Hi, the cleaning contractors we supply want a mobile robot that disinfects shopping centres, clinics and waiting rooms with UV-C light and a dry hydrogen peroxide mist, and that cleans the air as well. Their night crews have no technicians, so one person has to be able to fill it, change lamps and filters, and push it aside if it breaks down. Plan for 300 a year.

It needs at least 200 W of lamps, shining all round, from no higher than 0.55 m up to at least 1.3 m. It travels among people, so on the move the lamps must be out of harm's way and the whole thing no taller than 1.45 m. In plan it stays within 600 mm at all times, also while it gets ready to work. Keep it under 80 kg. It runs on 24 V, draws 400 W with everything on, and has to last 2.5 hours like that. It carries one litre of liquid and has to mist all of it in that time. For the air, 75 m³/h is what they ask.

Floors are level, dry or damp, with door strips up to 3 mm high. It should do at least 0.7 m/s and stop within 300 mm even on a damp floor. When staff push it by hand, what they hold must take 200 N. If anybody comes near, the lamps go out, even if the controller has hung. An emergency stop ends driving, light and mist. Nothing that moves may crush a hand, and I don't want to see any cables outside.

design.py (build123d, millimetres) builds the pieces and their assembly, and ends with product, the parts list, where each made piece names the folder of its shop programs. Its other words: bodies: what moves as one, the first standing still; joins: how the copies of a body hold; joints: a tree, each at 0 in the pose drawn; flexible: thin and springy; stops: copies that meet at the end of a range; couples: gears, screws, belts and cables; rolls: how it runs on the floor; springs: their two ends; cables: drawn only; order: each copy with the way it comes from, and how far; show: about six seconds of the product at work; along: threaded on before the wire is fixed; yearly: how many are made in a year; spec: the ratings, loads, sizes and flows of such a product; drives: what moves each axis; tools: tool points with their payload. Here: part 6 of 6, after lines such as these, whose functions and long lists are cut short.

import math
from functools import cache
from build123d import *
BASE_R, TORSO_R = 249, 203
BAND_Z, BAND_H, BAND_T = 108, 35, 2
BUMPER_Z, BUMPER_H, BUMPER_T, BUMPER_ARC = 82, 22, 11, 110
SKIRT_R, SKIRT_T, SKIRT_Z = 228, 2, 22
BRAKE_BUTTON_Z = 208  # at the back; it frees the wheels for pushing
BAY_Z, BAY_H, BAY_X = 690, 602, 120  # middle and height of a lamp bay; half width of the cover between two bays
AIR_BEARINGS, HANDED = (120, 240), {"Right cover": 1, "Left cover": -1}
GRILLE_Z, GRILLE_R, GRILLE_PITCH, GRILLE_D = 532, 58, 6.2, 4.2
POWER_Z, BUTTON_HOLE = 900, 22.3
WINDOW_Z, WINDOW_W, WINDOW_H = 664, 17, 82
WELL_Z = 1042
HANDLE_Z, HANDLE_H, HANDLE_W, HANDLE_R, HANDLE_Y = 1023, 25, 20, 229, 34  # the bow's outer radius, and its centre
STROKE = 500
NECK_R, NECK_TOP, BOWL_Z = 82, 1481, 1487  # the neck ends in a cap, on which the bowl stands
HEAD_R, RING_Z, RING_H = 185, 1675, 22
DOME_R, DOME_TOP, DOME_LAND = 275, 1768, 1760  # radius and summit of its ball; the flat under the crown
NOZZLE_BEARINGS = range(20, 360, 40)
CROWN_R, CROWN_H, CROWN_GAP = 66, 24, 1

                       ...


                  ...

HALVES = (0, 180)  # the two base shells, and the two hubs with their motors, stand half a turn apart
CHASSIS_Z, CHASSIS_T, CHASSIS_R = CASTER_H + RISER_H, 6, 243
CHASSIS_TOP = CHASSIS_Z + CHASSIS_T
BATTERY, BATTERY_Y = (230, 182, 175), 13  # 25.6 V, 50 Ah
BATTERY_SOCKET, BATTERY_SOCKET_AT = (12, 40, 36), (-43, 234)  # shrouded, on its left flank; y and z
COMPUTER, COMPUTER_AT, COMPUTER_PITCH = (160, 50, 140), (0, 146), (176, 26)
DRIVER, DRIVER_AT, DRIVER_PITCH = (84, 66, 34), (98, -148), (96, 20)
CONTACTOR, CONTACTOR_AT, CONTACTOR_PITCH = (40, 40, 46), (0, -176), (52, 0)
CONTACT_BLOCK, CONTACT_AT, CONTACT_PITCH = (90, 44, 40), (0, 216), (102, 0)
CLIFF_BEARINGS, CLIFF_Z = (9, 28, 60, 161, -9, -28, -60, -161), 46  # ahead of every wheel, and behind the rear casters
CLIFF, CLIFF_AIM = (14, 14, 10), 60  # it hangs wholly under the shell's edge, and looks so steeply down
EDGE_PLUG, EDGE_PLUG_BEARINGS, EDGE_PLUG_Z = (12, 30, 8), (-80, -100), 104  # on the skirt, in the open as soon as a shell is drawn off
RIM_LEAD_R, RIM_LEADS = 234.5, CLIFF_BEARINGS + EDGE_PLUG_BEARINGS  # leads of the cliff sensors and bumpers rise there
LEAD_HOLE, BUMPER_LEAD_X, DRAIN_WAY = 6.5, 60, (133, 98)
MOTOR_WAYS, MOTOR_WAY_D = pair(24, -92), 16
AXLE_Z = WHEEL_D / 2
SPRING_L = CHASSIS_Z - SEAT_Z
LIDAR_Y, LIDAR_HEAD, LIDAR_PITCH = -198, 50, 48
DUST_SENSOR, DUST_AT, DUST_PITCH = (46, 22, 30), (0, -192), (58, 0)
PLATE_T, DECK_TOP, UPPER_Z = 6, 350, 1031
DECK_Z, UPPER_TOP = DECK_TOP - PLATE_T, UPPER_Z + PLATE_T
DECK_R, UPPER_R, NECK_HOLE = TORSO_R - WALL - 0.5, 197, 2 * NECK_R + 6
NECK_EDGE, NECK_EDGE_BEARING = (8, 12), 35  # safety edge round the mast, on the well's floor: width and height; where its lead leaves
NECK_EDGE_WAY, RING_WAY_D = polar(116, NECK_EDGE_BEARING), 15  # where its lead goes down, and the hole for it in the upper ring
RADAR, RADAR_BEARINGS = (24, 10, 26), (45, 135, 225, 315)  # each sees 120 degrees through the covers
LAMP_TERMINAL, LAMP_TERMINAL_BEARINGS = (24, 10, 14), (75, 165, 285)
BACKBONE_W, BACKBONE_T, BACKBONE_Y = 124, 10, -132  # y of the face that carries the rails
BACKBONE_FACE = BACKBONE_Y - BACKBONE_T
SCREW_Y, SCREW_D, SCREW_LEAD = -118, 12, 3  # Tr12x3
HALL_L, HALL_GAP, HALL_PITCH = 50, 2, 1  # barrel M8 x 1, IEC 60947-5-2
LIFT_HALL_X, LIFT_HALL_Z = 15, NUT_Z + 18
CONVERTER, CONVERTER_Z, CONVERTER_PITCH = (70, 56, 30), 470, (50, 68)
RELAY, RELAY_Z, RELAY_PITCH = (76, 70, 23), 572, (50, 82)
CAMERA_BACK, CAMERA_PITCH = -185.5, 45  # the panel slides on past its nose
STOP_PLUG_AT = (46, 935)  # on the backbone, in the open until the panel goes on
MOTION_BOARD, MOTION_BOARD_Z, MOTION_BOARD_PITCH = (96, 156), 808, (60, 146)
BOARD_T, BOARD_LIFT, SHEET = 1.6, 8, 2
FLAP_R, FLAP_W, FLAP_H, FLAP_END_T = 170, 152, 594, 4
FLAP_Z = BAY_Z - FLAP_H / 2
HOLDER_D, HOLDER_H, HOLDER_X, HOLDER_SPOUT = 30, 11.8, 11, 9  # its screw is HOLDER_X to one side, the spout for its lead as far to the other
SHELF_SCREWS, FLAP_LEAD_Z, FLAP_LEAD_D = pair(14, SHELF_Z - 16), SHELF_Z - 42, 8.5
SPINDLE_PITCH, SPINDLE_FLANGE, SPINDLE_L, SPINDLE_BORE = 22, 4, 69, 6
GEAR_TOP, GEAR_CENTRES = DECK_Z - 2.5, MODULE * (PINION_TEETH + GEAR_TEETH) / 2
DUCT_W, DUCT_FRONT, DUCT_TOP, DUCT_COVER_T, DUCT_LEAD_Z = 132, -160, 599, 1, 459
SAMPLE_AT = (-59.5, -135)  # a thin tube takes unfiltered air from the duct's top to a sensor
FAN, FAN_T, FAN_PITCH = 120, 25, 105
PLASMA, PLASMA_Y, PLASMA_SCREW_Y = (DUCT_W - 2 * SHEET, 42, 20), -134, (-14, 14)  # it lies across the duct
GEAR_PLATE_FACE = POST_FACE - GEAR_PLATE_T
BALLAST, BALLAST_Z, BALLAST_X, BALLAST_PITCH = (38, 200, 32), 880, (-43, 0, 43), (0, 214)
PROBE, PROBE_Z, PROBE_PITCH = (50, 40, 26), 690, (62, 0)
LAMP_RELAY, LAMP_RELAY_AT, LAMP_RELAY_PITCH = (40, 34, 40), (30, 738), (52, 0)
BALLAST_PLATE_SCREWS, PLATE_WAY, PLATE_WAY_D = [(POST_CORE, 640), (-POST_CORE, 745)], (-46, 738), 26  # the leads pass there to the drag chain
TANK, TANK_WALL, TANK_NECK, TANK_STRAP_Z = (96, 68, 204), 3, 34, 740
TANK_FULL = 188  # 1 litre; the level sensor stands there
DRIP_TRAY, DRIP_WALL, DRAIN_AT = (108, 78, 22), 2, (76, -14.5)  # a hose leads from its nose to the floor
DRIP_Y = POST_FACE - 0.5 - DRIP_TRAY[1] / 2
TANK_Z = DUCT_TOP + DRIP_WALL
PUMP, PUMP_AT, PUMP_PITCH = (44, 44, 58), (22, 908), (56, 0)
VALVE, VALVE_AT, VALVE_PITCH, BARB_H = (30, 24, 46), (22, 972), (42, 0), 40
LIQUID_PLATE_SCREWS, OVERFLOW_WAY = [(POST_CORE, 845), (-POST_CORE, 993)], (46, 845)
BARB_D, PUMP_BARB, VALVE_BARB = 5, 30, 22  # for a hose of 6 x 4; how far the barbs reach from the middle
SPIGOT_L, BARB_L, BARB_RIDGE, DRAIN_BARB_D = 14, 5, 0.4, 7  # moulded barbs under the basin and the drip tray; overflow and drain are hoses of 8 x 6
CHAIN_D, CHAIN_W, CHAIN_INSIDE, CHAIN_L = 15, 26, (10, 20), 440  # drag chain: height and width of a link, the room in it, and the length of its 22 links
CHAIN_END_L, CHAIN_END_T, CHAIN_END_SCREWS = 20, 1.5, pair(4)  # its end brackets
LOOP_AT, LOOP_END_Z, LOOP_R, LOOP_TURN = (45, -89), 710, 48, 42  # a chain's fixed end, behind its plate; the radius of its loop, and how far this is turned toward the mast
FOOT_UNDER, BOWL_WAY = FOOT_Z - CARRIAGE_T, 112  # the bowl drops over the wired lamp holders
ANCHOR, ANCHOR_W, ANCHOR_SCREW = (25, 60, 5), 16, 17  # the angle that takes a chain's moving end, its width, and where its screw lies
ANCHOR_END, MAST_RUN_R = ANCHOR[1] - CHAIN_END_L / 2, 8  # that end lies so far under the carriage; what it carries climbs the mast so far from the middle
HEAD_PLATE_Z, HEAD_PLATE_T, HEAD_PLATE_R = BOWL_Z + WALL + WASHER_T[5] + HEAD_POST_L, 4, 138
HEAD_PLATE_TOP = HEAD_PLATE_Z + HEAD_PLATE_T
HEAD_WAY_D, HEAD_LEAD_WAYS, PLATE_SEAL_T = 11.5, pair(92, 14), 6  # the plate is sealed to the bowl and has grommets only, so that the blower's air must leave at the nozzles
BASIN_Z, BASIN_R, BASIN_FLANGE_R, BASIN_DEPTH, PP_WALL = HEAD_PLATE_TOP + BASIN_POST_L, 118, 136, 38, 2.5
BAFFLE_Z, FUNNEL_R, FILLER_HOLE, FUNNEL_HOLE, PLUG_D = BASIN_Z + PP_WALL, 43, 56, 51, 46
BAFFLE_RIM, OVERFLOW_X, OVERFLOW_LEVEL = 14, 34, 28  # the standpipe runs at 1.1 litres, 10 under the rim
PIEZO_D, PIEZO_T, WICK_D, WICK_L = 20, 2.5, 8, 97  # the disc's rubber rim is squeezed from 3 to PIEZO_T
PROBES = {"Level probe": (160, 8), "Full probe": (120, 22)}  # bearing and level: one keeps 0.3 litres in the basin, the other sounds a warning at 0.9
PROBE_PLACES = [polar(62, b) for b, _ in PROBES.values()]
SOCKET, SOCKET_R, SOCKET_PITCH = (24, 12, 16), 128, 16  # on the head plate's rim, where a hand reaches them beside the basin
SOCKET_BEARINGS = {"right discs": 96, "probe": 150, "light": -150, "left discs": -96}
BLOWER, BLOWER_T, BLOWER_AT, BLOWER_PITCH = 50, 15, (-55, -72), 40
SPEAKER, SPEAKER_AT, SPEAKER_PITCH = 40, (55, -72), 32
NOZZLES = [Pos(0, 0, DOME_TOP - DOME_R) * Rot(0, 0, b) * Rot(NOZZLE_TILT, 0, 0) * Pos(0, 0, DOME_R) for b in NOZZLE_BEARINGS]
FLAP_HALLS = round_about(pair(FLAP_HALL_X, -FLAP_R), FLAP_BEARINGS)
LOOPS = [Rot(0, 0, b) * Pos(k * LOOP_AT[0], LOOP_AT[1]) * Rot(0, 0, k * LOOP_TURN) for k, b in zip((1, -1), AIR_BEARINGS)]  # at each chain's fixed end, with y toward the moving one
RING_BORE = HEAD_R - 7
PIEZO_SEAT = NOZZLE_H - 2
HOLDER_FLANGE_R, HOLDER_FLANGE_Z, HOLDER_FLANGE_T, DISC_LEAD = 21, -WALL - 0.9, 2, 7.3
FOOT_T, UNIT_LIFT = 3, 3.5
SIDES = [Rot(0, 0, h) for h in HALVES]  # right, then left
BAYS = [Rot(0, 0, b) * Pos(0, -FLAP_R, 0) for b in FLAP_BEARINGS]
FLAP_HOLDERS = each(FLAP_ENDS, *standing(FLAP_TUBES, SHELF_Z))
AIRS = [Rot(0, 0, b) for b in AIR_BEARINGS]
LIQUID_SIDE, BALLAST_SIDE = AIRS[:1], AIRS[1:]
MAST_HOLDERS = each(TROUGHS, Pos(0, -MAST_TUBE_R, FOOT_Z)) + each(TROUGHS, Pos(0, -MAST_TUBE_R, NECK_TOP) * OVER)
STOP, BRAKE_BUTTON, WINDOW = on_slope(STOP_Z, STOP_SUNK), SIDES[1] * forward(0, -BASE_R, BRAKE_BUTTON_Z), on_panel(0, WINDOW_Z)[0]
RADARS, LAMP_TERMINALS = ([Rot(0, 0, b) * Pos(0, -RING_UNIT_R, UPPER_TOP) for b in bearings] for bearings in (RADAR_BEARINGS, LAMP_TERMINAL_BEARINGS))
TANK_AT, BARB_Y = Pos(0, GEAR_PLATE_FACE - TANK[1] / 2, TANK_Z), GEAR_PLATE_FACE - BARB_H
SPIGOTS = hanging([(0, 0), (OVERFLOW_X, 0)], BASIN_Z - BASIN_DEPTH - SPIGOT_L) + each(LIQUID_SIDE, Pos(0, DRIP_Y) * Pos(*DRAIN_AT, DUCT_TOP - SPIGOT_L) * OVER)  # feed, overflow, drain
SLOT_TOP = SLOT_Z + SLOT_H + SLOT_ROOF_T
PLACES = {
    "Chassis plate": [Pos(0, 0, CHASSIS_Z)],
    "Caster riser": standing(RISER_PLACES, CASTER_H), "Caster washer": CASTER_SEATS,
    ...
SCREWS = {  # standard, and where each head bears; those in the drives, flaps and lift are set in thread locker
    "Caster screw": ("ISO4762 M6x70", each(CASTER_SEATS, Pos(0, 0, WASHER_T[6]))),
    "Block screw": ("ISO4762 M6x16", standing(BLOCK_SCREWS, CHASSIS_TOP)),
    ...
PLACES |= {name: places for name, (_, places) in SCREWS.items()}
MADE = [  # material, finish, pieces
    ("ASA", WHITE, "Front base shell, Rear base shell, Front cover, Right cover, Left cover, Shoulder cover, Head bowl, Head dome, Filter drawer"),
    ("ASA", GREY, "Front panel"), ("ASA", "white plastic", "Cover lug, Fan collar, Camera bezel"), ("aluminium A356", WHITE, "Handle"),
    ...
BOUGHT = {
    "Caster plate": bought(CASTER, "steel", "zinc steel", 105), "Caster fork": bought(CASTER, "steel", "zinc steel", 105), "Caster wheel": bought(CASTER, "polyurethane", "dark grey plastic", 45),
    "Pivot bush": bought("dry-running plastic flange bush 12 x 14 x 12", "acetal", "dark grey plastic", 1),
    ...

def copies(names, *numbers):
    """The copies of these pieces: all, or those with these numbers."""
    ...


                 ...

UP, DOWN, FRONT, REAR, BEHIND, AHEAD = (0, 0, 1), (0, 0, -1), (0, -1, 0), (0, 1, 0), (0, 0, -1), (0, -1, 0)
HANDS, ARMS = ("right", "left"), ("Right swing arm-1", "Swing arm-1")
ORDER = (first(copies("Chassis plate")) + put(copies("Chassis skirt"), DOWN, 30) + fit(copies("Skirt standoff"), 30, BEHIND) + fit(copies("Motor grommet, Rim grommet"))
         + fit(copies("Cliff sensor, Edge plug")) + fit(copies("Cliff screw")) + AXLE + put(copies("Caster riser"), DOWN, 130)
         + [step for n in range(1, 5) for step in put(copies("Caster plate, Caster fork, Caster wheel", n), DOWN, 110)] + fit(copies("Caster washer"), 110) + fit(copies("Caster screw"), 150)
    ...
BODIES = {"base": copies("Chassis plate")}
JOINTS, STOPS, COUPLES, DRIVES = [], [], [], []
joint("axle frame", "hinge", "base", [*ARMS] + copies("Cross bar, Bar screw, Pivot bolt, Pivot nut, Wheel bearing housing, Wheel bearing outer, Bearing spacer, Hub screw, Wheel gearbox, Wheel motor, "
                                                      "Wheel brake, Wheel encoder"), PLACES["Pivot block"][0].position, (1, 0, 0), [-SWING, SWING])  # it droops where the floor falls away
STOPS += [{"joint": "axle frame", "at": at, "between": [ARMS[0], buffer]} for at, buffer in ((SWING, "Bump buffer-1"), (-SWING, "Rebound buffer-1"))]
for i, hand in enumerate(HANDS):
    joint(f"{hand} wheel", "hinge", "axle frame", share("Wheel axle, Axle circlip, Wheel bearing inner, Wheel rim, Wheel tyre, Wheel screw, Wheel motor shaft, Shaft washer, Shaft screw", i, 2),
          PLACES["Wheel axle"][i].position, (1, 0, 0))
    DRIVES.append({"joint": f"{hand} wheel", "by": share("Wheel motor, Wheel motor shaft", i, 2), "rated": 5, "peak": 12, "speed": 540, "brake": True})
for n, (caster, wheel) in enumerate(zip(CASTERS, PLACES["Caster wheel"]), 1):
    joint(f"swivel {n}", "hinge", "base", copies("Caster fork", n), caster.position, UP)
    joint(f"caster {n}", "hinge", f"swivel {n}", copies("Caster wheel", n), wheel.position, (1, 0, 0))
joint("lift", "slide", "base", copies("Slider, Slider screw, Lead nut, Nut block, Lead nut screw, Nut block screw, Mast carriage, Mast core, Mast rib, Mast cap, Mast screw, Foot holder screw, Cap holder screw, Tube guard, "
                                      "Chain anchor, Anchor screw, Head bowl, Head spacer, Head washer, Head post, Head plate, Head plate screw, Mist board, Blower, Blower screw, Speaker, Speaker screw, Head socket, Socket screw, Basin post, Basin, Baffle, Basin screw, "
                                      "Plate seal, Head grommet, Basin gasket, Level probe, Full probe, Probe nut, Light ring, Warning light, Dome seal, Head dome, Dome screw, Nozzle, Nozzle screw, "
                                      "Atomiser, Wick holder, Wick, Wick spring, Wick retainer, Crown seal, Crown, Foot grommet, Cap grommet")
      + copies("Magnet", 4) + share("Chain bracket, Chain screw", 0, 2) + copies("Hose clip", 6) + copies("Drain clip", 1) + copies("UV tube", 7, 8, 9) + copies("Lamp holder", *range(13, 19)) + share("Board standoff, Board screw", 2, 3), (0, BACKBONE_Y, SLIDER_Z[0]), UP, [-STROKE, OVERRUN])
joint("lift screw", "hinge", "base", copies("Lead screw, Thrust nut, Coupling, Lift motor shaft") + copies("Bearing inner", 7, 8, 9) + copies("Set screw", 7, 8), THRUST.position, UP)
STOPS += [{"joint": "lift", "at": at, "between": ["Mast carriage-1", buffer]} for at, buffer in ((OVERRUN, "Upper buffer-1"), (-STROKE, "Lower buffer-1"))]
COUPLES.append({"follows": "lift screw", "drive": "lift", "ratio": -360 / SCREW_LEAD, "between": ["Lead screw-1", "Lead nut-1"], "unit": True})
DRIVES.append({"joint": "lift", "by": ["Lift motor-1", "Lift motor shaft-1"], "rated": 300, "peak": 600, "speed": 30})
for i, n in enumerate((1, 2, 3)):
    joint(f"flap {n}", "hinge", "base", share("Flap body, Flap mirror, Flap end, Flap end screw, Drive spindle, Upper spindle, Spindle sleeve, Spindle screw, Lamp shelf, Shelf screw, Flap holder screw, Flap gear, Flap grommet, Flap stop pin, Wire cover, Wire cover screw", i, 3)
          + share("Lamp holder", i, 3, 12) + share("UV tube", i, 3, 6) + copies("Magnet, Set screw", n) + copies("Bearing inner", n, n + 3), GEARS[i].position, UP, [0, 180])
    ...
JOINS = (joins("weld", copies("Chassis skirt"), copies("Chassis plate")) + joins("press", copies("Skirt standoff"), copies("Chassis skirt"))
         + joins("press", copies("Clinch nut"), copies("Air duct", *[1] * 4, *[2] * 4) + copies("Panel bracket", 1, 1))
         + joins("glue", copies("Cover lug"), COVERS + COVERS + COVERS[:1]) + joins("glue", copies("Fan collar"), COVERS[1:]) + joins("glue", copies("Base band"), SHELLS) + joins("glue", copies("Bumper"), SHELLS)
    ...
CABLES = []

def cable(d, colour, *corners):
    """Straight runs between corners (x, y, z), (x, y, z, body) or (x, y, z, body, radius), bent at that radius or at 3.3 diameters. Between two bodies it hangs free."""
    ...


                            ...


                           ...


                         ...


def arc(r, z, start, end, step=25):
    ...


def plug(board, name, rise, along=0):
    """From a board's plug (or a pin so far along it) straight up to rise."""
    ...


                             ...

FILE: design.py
def power(name, z, along=0): return plug("Power board", name, z - CHASSIS_TOP - BOARD_LIFT - BOARD_T, along)
def motion(name, rise, z, along=0): return straight_on(plug("Motion board", name, rise, along), z)
def mist(name, along=0): return riding("lift", *plug("Mist board", name, 12, along))[::-1]


# In the base
DRIVER_TOP, LANE_X = CHASSIS_TOP + UNIT_LIFT + DRIVER[2], 168
for colour, rise, pin in (("red", -6, -3.6), ("black", 6, 3.6)):
    x, (y, z) = -(BATTERY[0] + BATTERY_SOCKET[0]) / 2, BATTERY_SOCKET_AT
    cable(5, colour, *power("battery", z + rise, pin), (x, -106, z + rise), (x, y - BATTERY_SOCKET[1] / 2, z + rise))
for pin, z in ((-3.6, 178), (3.6, 170)):
    cable(5, "red", *power("contactor", z, pin), (-CONTACTOR[0] / 2, CONTACTOR_AT[1] + 2 * pin, z))
cable(3, "grey", *power("coil", 162), (-CONTACTOR[0] / 2, -162, 162))
cable(7, "black", *power("drives", 205), (-50, -150, 205), (64, -150, 205), (64, -150, DRIVER_TOP))
cable(6, "black", *power("charge", 205), (-LANE_X, -60, 205), (-LANE_X, 125, 205), (-60, 212, 205), (-20, 216, 205), (-20, 216, CHASSIS_TOP + CONTACT_BLOCK[2]))
COMPUTER_BACK = COMPUTER_AT[1] + COMPUTER[1] / 2
cable(5, "grey", *power("computer", 218), (-LANE_X, -60, 218), (-LANE_X, 125, 218), (-60, 205, 218), (-60, COMPUTER_BACK, 218))
cable(5, "blue", (60, COMPUTER_BACK, 225), (60, 205, 225), (LANE_X, 125, 225), (LANE_X, -70, 225), (70, LIDAR_Y, 225), (30, LIDAR_Y, 225))
cable(4, "black", (40, COMPUTER_BACK, 236), (40, 215, 236), (LANE_X, 125, 236), (LANE_X, -70, 236), (112, -118, 236), (70, -118, 236), (70, -118, 322), (60, -148, 322), (4, -166, 322), (4, -166, 370),
      (0, -186, 420), (0, -186, 580), (0, CAMERA_BACK - 12, 602), (0, CAMERA_BACK - 12, WINDOW_Z - 45))
for k, (x, y), start in zip((1, -1), MOTOR_WAYS[::-1], ([(64, -124, 203)], [(90, -124, 218), (50, -88, 218)])):
    cable(6, "black", (*start[0][:2], DRIVER_TOP), *start, (x, y + 2, start[0][2]), (x, y + 2, 112), (k * 42, -80, 92), *riding("axle frame", (k * 77, -52, AXLE_Z), (k * 77, -34, AXLE_Z)))
    for x, r, z in ((32, 28, AXLE_Z), (17, 21.5, AXLE_Z)):  # brake and encoder
        cable(3, "grey", *riding("axle frame", *handed(k, (x, r, z), (x, 62 - x / 2, z), (88 - x / 2, 62 - x / 2, z), (88 - x / 2, 34, z))))
cable(4, "yellow", *power("release", 230), (-LANE_X, -60, 230), (-LANE_X, 125, 230), (-70, 194, 230), (-45, 194, 230), (-45, 194, 275), (0, 194, 275),
      (0, 194, BRAKE_BUTTON_Z), *seen(BRAKE_BUTTON, (0, 0, -30)))  # with a loop, for drawing the shell off
for i, b in enumerate(CLIFF_BEARINGS):
    k, x, z = math.copysign(1, b), 64 + 4 * (i % 4), 192 - 3.4 * (i % 4)
    round_to = arc(238.5, z, abs(b) + 4, 150, 15) if abs(b) < 150 else []
    cable(3.2, "black", *straight_on([(*polar(SKIRT_R + 3.5, b), CLIFF_Z + CLIFF[1] / 2), (*polar(RIM_LEAD_R, b), CHASSIS_Z - 10)], z), *handed(k, *round_to, (x, 195, z), (x, COMPUTER_BACK, z)))
for side, turn, k, b, name, z in zip(SIDES, HALVES, (1, -1), EDGE_PLUG_BEARINGS, ("front edge", "rear edge"), (172, 176)):
    start, end = math.degrees(math.asin(BUMPER_LEAD_X / BASE_R)) + turn, b + 2 * turn
    foot, top = ((*polar(SKIRT_R + EDGE_PLUG[2] / 2, b), EDGE_PLUG_Z + way * EDGE_PLUG[1] / 2) for way in (-1, 1))
    cable(3.2, "black", *seen(side, *[(BUMPER_LEAD_X, -math.sqrt(r ** 2 - BUMPER_LEAD_X ** 2), BUMPER_Z) for r in (BASE_R + 0.3, 238)]),  # it doubles back, for drawing the shell off
          *arc(241, BUMPER_Z, start + k * 10, start + k * 35, 12), *arc(241, BUMPER_Z + 24, start + k * 35, end + k * 8, 12), (*polar(240, end + k * 8), 76), (*foot[:2], 76), foot)
    cable(3.2, "black", top, *straight_on([(*polar(RIM_LEAD_R, b), CHASSIS_Z - 6)], z), *arc(229, z, b + 8, -48, 12), *power(name, z)[::-1])

# From the motion board down past the backbone, through the deck or over it
cable(10, "black", *power("torso", 311), (-7, -172, 311), (-7, -172, 362), *motion("loom", 34, 440)[::-1])
cable(5, "black", (20, SCREW_Y, 185), (42, SCREW_Y, 185), (42, -138, 225), (42, -138, 300), (20, -160, 324), (9, -174, 324 + 14), (9, -174, 362), (-4, -176, 400), *motion("lift", 26, 440)[::-1])
cable(3, "grey", (0, DUST_AT[1] + 6, SLOT_TOP + DUST_SENSOR[2]), (0, -186, 360), (-10, -190, 400), *motion("dust", 30, 520)[::-1])
cable(4, "black", *motion("converter", 19, CONVERTER_Z + 44), (20, BACKBONE_FACE - 24, CONVERTER_Z + 36), (20, BACKBONE_FACE - 24, CONVERTER_Z + CONVERTER[1] / 2))
cable(4, "yellow", *motion("safety", 15, RELAY_Z + 55), (8, BACKBONE_FACE - 18, RELAY_Z + 45), (8, BACKBONE_FACE - 18, RELAY_Z + RELAY[1] / 2))
for z, pin, rise in ((LIFT_HALL_Z, 7, 46), (LIFT_HALL_Z - STROKE, -7, 42)):
    end = BACKBONE_Y - 0.5 - HALL_L
    cable(2.5, "grey", *motion("lift", rise, z + (60 if z < MOTION_BOARD_Z else -120), pin), (LIFT_HALL_X + 8, end - 10, z + (30 if z < MOTION_BOARD_Z else -60)), (LIFT_HALL_X, end - 10, z), (LIFT_HALL_X, end, z))
WORM_END, WORM_Z = FLAP_R - GEAR_CENTRES - 63, DECK_TOP + 12.7
for n, (k, b, rise) in enumerate(((1, 60, 15), (1, 180, 20), (-1, 60, 15)), 1):
    over_deck = [(68 + n, -150, WORM_Z), (68 + n, -85, WORM_Z), *arc(48 + n, WORM_Z, 25, b), (*polar(WORM_END, b), WORM_Z)]
    cable(3, "black", *motion(f"flap {n}", rise, WORM_Z, -5), *handed(k, *over_deck))
    for j, (x, y) in enumerate(FLAP_HALLS[2 * n - 2:2 * n]):
        at = math.degrees(math.atan2(x, -y))
        side, r, lane = math.copysign(1, at), 164 + 3 * j, (12 - 3 * j, -166 - 6 * n)
        over_battery = arc(r + 3 * n, 327, at - side * 12, side * 110) if n == 2 else []
        cable(2.5, "grey", (x, y, FLAP_Z - 3 - HALL_GAP - HALL_L), (x, y, 327 if over_battery else 320), *over_battery,
              *arc(r + 3 * n, 320, side * 95 if over_battery else at - side * 12, side * 28), (side * 40, -172, 320), (k * lane[0], lane[1], 320), (k * lane[0], lane[1], 362),
              *motion(f"flap {n}", rise + 3 * j, 385, 5 * j)[::-1])
for k, frame, name in zip((1, -1), AIRS, ("right air", "left air")):
    for j, drop in enumerate(([(x, DUCT_FRONT - 8, GRILLE_Z - 35) for x in (-FAN / 2, -78)], [(x, y, DUCT_LEAD_Z) for x, y in ((0, PLASMA_Y - PLASMA[1] / 2), (0, -173), (-73, -173))])):
        z = 368 + 4 * j
        cable(3, "black", *motion(name, 25, z, 5 * j - 2.5), *handed(k, (74, -150, z), (74, -85, z), *arc(56, z, 35, 60)),
              *seen(frame, *handed(k, (-50, -66, z), *straight_on(drop, z)[::-1])))

# From the motion board up and over the upper ring
STOP_PLUG_ENDS = [(STOP_PLUG_AT[0], BACKBONE_FACE - EDGE_PLUG[2] / 2, STOP_PLUG_AT[1] + way * EDGE_PLUG[1] / 2) for way in (1, -1)]
cable(3, "yellow", *seen(STOP, (0, 0, -36), (0, 0, -48)), (0, -160, 930), (24, -160, 930), (24, -160, 985), *straight_on(STOP_PLUG_ENDS[:1], 985)[::-1])  # its loop reaches out of the open front
cable(3, "yellow", *straight_on(STOP_PLUG_ENDS[1:], 905), (54, -163, 885), (54, -163, RELAY_Z), (RELAY[0] / 2, -163, RELAY_Z))
cable(3, "grey", *plug("Motion board", "panel", 40), (0, -192, 770), (-24, -192, 770), (-24, -184, POWER_Z), *seen(PLACES["Power button"][0], (0, 0, -43), (0, 0, -30)))  # and this lets the panel be held aside
cable(3, "yellow", (*polar(NECK_HOLE / 2 + NECK_EDGE[0], NECK_EDGE_BEARING), WELL_Z + 10), *straight_on([(*NECK_EDGE_WAY, WELL_Z + 10)], 1010), (68, -160, 1010), (68, -166, 900), *plug("Motion board", "neck edge", 16)[::-1])


def over_ring(name, k, lane, *beyond):
    """To something on a plate of the right (k = 1) or left side; beyond lies as if that side were the front. A lead crosses over in front of the backbone if its plug is on the other side."""
    z, x, rising = 1045, 7 * lane - 14, motion(name, 20 + lane % 2 * 5, 895, 2.5 * lane - 5)
    return (rising + straight_on([(k * 42, rising[-1][1], 970)], z) + handed(k, *arc(140 + 4.5 * lane, z, 38, 98, 15))
            + seen(AIRS[k < 0], (k * x, -164, z), (k * x, -164, 1008), *beyond))


BALLAST_FACE, (RELAY_X, RELAY_TOP) = GEAR_PLATE_FACE - BALLAST[2], (LAMP_RELAY_AT[0], LAMP_RELAY_AT[1] + LAMP_RELAY[1] / 2)
for lane, x in enumerate(BALLAST_X):  # each ballast's feed passes the lamp relay
    at = RELAY_X + 6 * lane - 6
    cable(4, "black", *over_ring("lamps", -1, lane, (at, -170, 940), (at, -170, LAMP_RELAY_AT[1]), (at, GEAR_PLATE_FACE - LAMP_RELAY[2], LAMP_RELAY_AT[1])))
    cable(4, "black", *seen(BALLAST_SIDE[0], (at, -150, RELAY_TOP), (at, -150, RELAY_TOP + 12), (x, -162, 800), (x, -162, 830), (x, BALLAST_FACE, 830)))
cable(3, "grey", *over_ring("lamp relay", -1, 3, (RELAY_X + 13, -170, 940), (RELAY_X + 13, -170, LAMP_RELAY_AT[1]), (RELAY_X + 13, GEAR_PLATE_FACE - LAMP_RELAY[2], LAMP_RELAY_AT[1])))
cable(3, "yellow", *seen(RADARS[2], (0, RADAR[1] / 2, 10), (0, 20, 10)), *seen(BALLAST_SIDE[0], (-10, -172, 1047), (-10, -172, 1000), (RELAY_X - 13, -172, 900), (RELAY_X - 13, -172, LAMP_RELAY_AT[1]),
                                                                              (RELAY_X - 13, GEAR_PLATE_FACE - LAMP_RELAY[2], LAMP_RELAY_AT[1])))
cable(3, "grey", *over_ring("probe", -1, 4, (-18, -164, 940), (-18, -164, PROBE_Z), (-18, GEAR_PLATE_FACE - PROBE[2], PROBE_Z)))
cable(3, "black", *over_ring("liquid", 1, 0, (-14, -164, PUMP_AT[1] + 45), (-14, -136, PUMP_AT[1] + 20), (-14, -136, PUMP_AT[1]), (PUMP_AT[0] - 15, -136, PUMP_AT[1])))
cable(3, "black", *over_ring("liquid", 1, 1, (-30, -164, 992), (-30, -141, VALVE_AT[1]), (VALVE_AT[0] - VALVE[0] / 2, -141, VALVE_AT[1])))
cable(2.5, "grey", *over_ring("liquid", 1, 2, (0, -178, 990), (-56, -172, 950), (-56, -172, 880), (-53, -130, 840), (-53, -130, TANK_Z + TANK_FULL + 10)))

cable(3, "yellow", *motion("radar", 30, 990), (-66, -171, 1020), (-66, -171, 1054), *seen(RADARS[3], (6, 24, 17), (6, RADAR[1] / 2, 17)))
for one, other, b in zip(RADARS, RADARS[1:], RADAR_BEARINGS):
    cable(3, "yellow", *seen(one, (6, RADAR[1] / 2, 17), (6, 26, 17)), *arc(158, UPPER_TOP + 17, b + 12, b + 78, 15), *seen(other, (-6, 26, 17), (-6, RADAR[1] / 2, 17)))

# Lamp leads of the flaps: a four-core cable a tube from its ballast to a terminal block, and from there two PTFE wires to each holder. They twist half a turn in the upper spindle's sleeve
WIRE = 1.1
for i, (bay, terminal, b) in enumerate(zip(BAYS, LAMP_TERMINALS, LAMP_TERMINAL_BEARINGS)):
    way, top, high = math.copysign(1, b - AIR_BEARINGS[1]), FLAP_Z + FLAP_H + SPINDLE_L, 2 * BAY_Z - FLAP_LEAD_Z
    for j in (0, 1):
        x, z = BALLAST_X[(2 * i + j) // 3] + 9 * ((2 * i + j) % 3 - 1), 1066 + 4.5 * j
        cable(4, "white", *seen(BALLAST_SIDE[0], (x, BALLAST_FACE, 970), (x, -160, 970), (x, -160, 995), (x / 3, -147 - 4.5 * j, 1024), (x / 3, -147 - 4.5 * j, z)),
              *arc(146 + 5 * i, z, AIR_BEARINGS[1] + way * 15, b - way * 12, 15), *seen(terminal, (10 * j - 5, 19, z - UPPER_TOP), (10 * j - 5, 19, 7), (10 * j - 5, LAMP_TERMINAL[1] / 2, 7)))
    for j in range(8):
        holder, (dx, dy), z, pin = FLAP_HOLDERS[4 * i + j // 2], polar(1.6, 45 * j), 1064 + 1.4 * j, 0.6 * (-1) ** j
        inside = [(dx, dy, high), (dx, 18 + dy, high), (dx, 18 + dy, FLAP_LEAD_Z + dy), (dx, -4, FLAP_LEAD_Z + dy)] if j < 4 else [(dx, dy, high)]
        cable(WIRE, "white", *seen(terminal, (2.5 * j - 8.75, 0, LAMP_TERMINAL[2]), (2.5 * j - 8.75, 0, z - UPPER_TOP)), *seen(bay, (dx, dy, z), (dx, dy, top - 5)),
              *riding(f"flap {i + 1}", *seen(bay, (dx, dy, top - 60), *inside), *seen(holder, (-HOLDER_X, pin, -20), (-HOLDER_X, pin, -HOLDER_SPOUT))))

# Two drag chains hang in loops, for the hoses beside the right post and for the leads beside the left. What they carry is tied to the comb of each end bracket.
FIXED_Z, MOVING_Z = LOOP_END_Z - CHAIN_END_L / 2, FOOT_UNDER - ANCHOR[1]  # where the links begin
LOOP_Z = (FIXED_Z + MOVING_Z + math.pi * LOOP_R - CHAIN_L) / 2  # the loop's centre with the mast up; it sinks by half the stroke, and the chain then hangs 25 above the deck
SWERVE_Z = (FOOT_UNDER - 29, FOOT_UNDER - 12)  # between these heights leads and hoses go over from a chain to the middle of the mast


def abreast(k, s): return polar(s, 90 - k * LOOP_TURN)


def round_the_loop(frame, k, dx, dy):
    """To the chain's moving end, for a lead that lies dx and dy off the chain's middle."""
    fixed, moving = ((LOOPS[k < 0] * Pos(0, y)).position for y in (0, 2 * LOOP_R))
    across, aside = (moving - fixed).normalized(), (frame * Pos(dx, -dy)).position
    inward = aside.dot(across)
    down, up, r = fixed + aside, moving + aside - across * 2 * inward, LOOP_R - inward
    return [(run.X, run.Y, LOOP_Z - r, "base", r) for run in (down, up)] + [(up.X, up.Y, FIXED_Z), (up.X, up.Y, MOVING_Z, "lift")]


def up_the_mast(frame, k, dx, dy, z):
    """Round the loop and up to z."""
    loop, end = round_the_loop(frame, k, dx, dy), (LOOPS[k < 0] * Pos(0, 2 * LOOP_R)).position
    up = Vector(loop[-1][:2])
    run = up - end + end.normalized() * MAST_RUN_R
    return loop + riding("lift", (up.X, up.Y, SWERVE_Z[0]), *[(run.X, run.Y, high) for high in sorted({SWERVE_Z[1], z})])


def into_chain(dx, dy, z):
    return seen(BALLAST_SIDE[0], (dx - LOOP_AT[0], -126 - dy, PLATE_WAY[1] + dy), (dx - LOOP_AT[0], LOOP_AT[1] - dy, PLATE_WAY[1] + dy)) + up_the_mast(BALLAST_SIDE[0], -1, dx, dy, z)


for k, frame in zip((1, -1), AIRS):
    for dx, dy in (abreast(k, s) for s, _ in pair((CHAIN_W - CHAIN_D) / 2)):
        cable(CHAIN_D, "black", *seen(frame, (k * LOOP_AT[0] + dx, LOOP_AT[1] - dy, FIXED_Z)), *round_the_loop(frame, k, dx, dy))
for j in range(2 * len(MAST_HOLDERS)):
    dx, dy = polar(3.6, 30 * j)
    x, turn = BALLAST_X[0] + 1.5 * j - 8, SWERVE_Z[1] if j < 6 else BOWL_Z + 16
    foot = (MAST_HOLDERS[j // 2] * Pos(-HOLDER_X, 0.6 * (-1) ** j, -HOLDER_SPOUT)).position
    cable(WIRE, "white", *seen(BALLAST_SIDE[0], (x, GEAR_PLATE_FACE - 18, BALLAST_Z - BALLAST[1] / 2), (x, GEAR_PLATE_FACE - 18, 760)), *into_chain(dx, dy, turn),
          *riding("lift", (foot.X, foot.Y, turn), tuple(foot)))
cable(5, "black", *over_ring("mast", -1, 5, (PLATE_WAY[0] - 18, -164, 940), (PLATE_WAY[0] - 18, -164, 810), (PLATE_WAY[0], -156, 770), (PLATE_WAY[0], -156, PLATE_WAY[1])), *into_chain(0, 0, 1528)[1:],
      *riding("lift", *arc(54, 1528, -30, 90, 60), (30, 55, 1574), (0, 47, 1582)), mist("loom")[1])  # its loop lets the head plate be plugged before it goes in
cable(6, "clear", *seen(LIQUID_SIDE[0], (0, TANK_AT.position.Y, TANK_Z + TANK[2] + 32), (0, TANK_AT.position.Y, 846), (PUMP_AT[0], BARB_Y, 869), (PUMP_AT[0], BARB_Y, PUMP_AT[1] - PUMP_BARB)))
cable(6, "clear", *seen(LIQUID_SIDE[0], (PUMP_AT[0], BARB_Y, PUMP_AT[1] + PUMP_BARB), (VALVE_AT[0], BARB_Y, VALVE_AT[1] - VALVE_BARB)))
FEED_LANE, OVERFLOW_LANE = abreast(1, 5), abreast(1, -4)  # the two hoses lie side by side in their chain
cable(6, "clear", *seen(LIQUID_SIDE[0], (VALVE_AT[0], BARB_Y, VALVE_AT[1] + VALVE_BARB), (VALVE_AT[0], BARB_Y, 1017), (LOOP_AT[0] + FEED_LANE[0], LOOP_AT[1] - FEED_LANE[1], 1017)), *up_the_mast(LIQUID_SIDE[0], 1, *FEED_LANE, 1535),
      *riding("lift", (-48, 26, 1548), (-40, -42, 1560), (0, 0, 1582), tuple(SPIGOTS[0].position)))  # and these loops the basin
DRAIN, OVERFLOW_TURN = (DRAIN_AT[0], DRIP_Y + DRAIN_AT[1]), OVERFLOW_WAY[1] + 2
cable(8, "clear", *seen(LIQUID_SIDE[0], (DRAIN[0] - 6, DRAIN[1], DUCT_TOP + 14), (DRAIN[0] - 6, DRAIN[1], OVERFLOW_TURN - 56), (OVERFLOW_WAY[0] - 10, DRAIN[1], OVERFLOW_TURN),
                        (LOOP_AT[0] + OVERFLOW_LANE[0], LOOP_AT[1] - OVERFLOW_LANE[1], OVERFLOW_TURN)),
      *up_the_mast(LIQUID_SIDE[0], 1, *OVERFLOW_LANE, 1512), *riding("lift", (26, -62, 1542), (OVERFLOW_X, 0, 1585), tuple(SPIGOTS[1].position)))
cable(8, "clear", *seen(LIQUID_SIDE[0], (*DRAIN, DUCT_TOP - SPIGOT_L), (*DRAIN, 378), (0, -156, 372), (0, -156, 300)), (*DRAIN_WAY, 250), (*DRAIN_WAY, 30))

# Samples of room air, from the ducts
cable(3, "clear", *seen(BALLAST_SIDE[0], (*SAMPLE_AT, DUCT_TOP - 8), (*SAMPLE_AT, PROBE_Z - 36), (0, SAMPLE_AT[1], PROBE_Z - 36), (0, SAMPLE_AT[1], PROBE_Z - PROBE[1] / 2)))
cable(3, "clear", *seen(LIQUID_SIDE[0], (*SAMPLE_AT, DUCT_TOP - 8), (*SAMPLE_AT, DUCT_TOP + 16), (-80, -152, DUCT_TOP + 16), (-80, -152, 380), (-18, -160, 376), (-18, -160, 305)),
      *arc(172, 305, 100, 40, 15), (70, DUST_AT[1], 305), (DUST_SENSOR[0] / 2, DUST_AT[1], 305))


# In the head
MIST_LANE = HEAD_PLATE_Z - BOARD_LIFT - BOARD_T - 12


def to_socket(name, along):
    """The last of a lead, down into a socket on the head plate."""
    return seen(PLACES["Head socket"][list(SOCKET_BEARINGS).index(name)], (along, -14, SOCKET[2] + 14), (along, 0, SOCKET[2] + 7), (along, 0, SOCKET[2] - 8))


for (name, b), socket, d in zip(SOCKET_BEARINGS.items(), PLACES["Head socket"], (4, 2.5, 3, 4)):  # the head plate is wired on the bench
    k = math.copysign(1, b)
    x, y = HEAD_LEAD_WAYS[k > 0]
    x, y = (x + 2 * k, y) if abs(b) < 120 else (x - 1.4 * k, y + 1.8)
    cable(d, "black", *riding("lift", *seen(socket, (0, SOCKET[1] / 2, 12), *[(0, 26, 12)] * (abs(b) > 120)), (x, y, HEAD_PLATE_TOP + 13), (x, y, MIST_LANE),
                              (k * 72, 48 + 12 * (abs(b) > 120), MIST_LANE)), *mist(name))
for i, (nozzle, b) in enumerate(zip(NOZZLES, NOZZLE_BEARINGS)):  # they double back, so that the dome can be held aside while they are plugged
    k, name, lane = (1, "right discs", i) if b <= 180 else (-1, "left discs", len(NOZZLES) - 1 - i)
    r, start = 147 + 2.5 * lane, min(b, 360 - b)
    cable(1.5, "white", *riding("lift", *seen(nozzle, (0, -DISC_LEAD, PIEZO_SEAT - PIEZO_T), (0, -DISC_LEAD, -24)),
                                *handed(k, (*polar(r, start), 1700), *arc(r, 1676, start, 8), *arc(r, 1662, 8, 86)), *to_socket(name, 3 * lane - 6)))
for (b, _), at, along in zip(PROBES.values(), PROBE_PLACES, (3, -3)):
    cable(2.5, "grey", *riding("lift", (*at, BAFFLE_Z + PP_WALL + 8), (*at, 1710), (*polar(142, b), 1710), (*polar(142, b), 1672), *to_socket("probe", along)))
cable(3.2, "black", *riding("lift", (*polar(RING_BORE + 0.25, -130), RING_Z + 8), (*polar(166, -130), RING_Z + 8), (*polar(164, -142), RING_Z - 12), *to_socket("light", 0)))
for k, name, (x, y), edge in ((-1, "blower", BLOWER_AT, BLOWER / 2), (1, "speaker", SPEAKER_AT, 11)):
    way = (HEAD_LEAD_WAYS[k > 0][0] - 1.4 * k, HEAD_LEAD_WAYS[k > 0][1] - 1.8)
    cable(3, "black", *riding("lift", (x, y + edge, HEAD_PLATE_TOP + 12), (x, -30, HEAD_PLATE_TOP + 12), (*way, HEAD_PLATE_TOP + 12), (*way, MIST_LANE)), *mist(name))

SCREW_LOOKS = {"Shell screw": {"finish": "blackened steel"}} | dict.fromkeys(("Basin screw", "Nozzle screw", "Dome screw", "Door screw"), {"material": "stainless steel 316", "finish": "stainless steel"})
SHUT = {"flap 1": 180, "flap 2": 180, "flap 3": 180, "lift": -STROKE}

product = {
    "name": "UV-C and dry-mist disinfection robot",
    "yearly": 300,
    "pieces": {name: {"folder": name.lower().replace(" ", "_"), "material": material, "finish": finish} | ({"flexible": True} if name == "Tube guard" else {})
               for material, finish, names in MADE for name in names.split(", ")}
              | BOUGHT | {name: {"bought": standard} | SCREW_LOOKS.get(name, {}) for name, (standard, _) in SCREWS.items()},
    "bodies": BODIES, "joins": JOINS, "joints": JOINTS, "stops": STOPS, "couples": COUPLES, "drives": DRIVES,
    "springs": [{"copy": f"Suspension spring-{n}", "from": ["axle frame", xyz(at.position)], "to": ["base", xyz(at.position + (0, 0, SPRING_L))]} for n, at in enumerate(PLACES["Suspension spring"], 1)],
    "rolls": {"along": list(FRONT), "wheels": [[f"{hand} wheel", f"Wheel tyre-{i + 1}"] for i, hand in enumerate(HANDS)] + [[f"caster {n}", f"Caster wheel-{n}"] for n in range(1, 5)]},
    "tools": [{"on": "Basin-1", "at": [0, 0, BASIN_Z], "payload_kg": 1}],  # the liquid
    "cables": CABLES,
    "order": ORDER,
    "show": [{"light": True, "seconds": 1}, {"light": False, "move": SHUT, "seconds": 1.5}, {"move": {"roll": 600}, "seconds": 1.5},
             {"move": dict.fromkeys(SHUT, 0), "seconds": 1.5}, {"light": True, "seconds": 1}],
    "spec": {"grams": 70000,
             "size": [2 * (BASE_R + BAND_T), BASE_R + BUMPER_T + HANDLE_Y + HANDLE_R, DOME_LAND + CROWN_GAP + CROWN_H], "volts": 24, "watts": 400, "run_hours": 2.5,
             "hot": dict.fromkeys(copies("Atomiser"), 35),  # piezo discs, no heaters: the mist is cold
             "flows": [{"of": "hydrogen peroxide", "bar": 0, "in": [0, 0, DOME_LAND - 15], "out": [0, 0, BASIN_Z - BASIN_DEPTH - 12], "bore": 2.5}],  # from the filler to the hose; pump and tank follow
             "loads": [{"on": "Handle-1", "newtons": 200, "way": list(FRONT), "at": [0, HANDLE_Y + HANDLE_R, HANDLE_Z]}]},
}
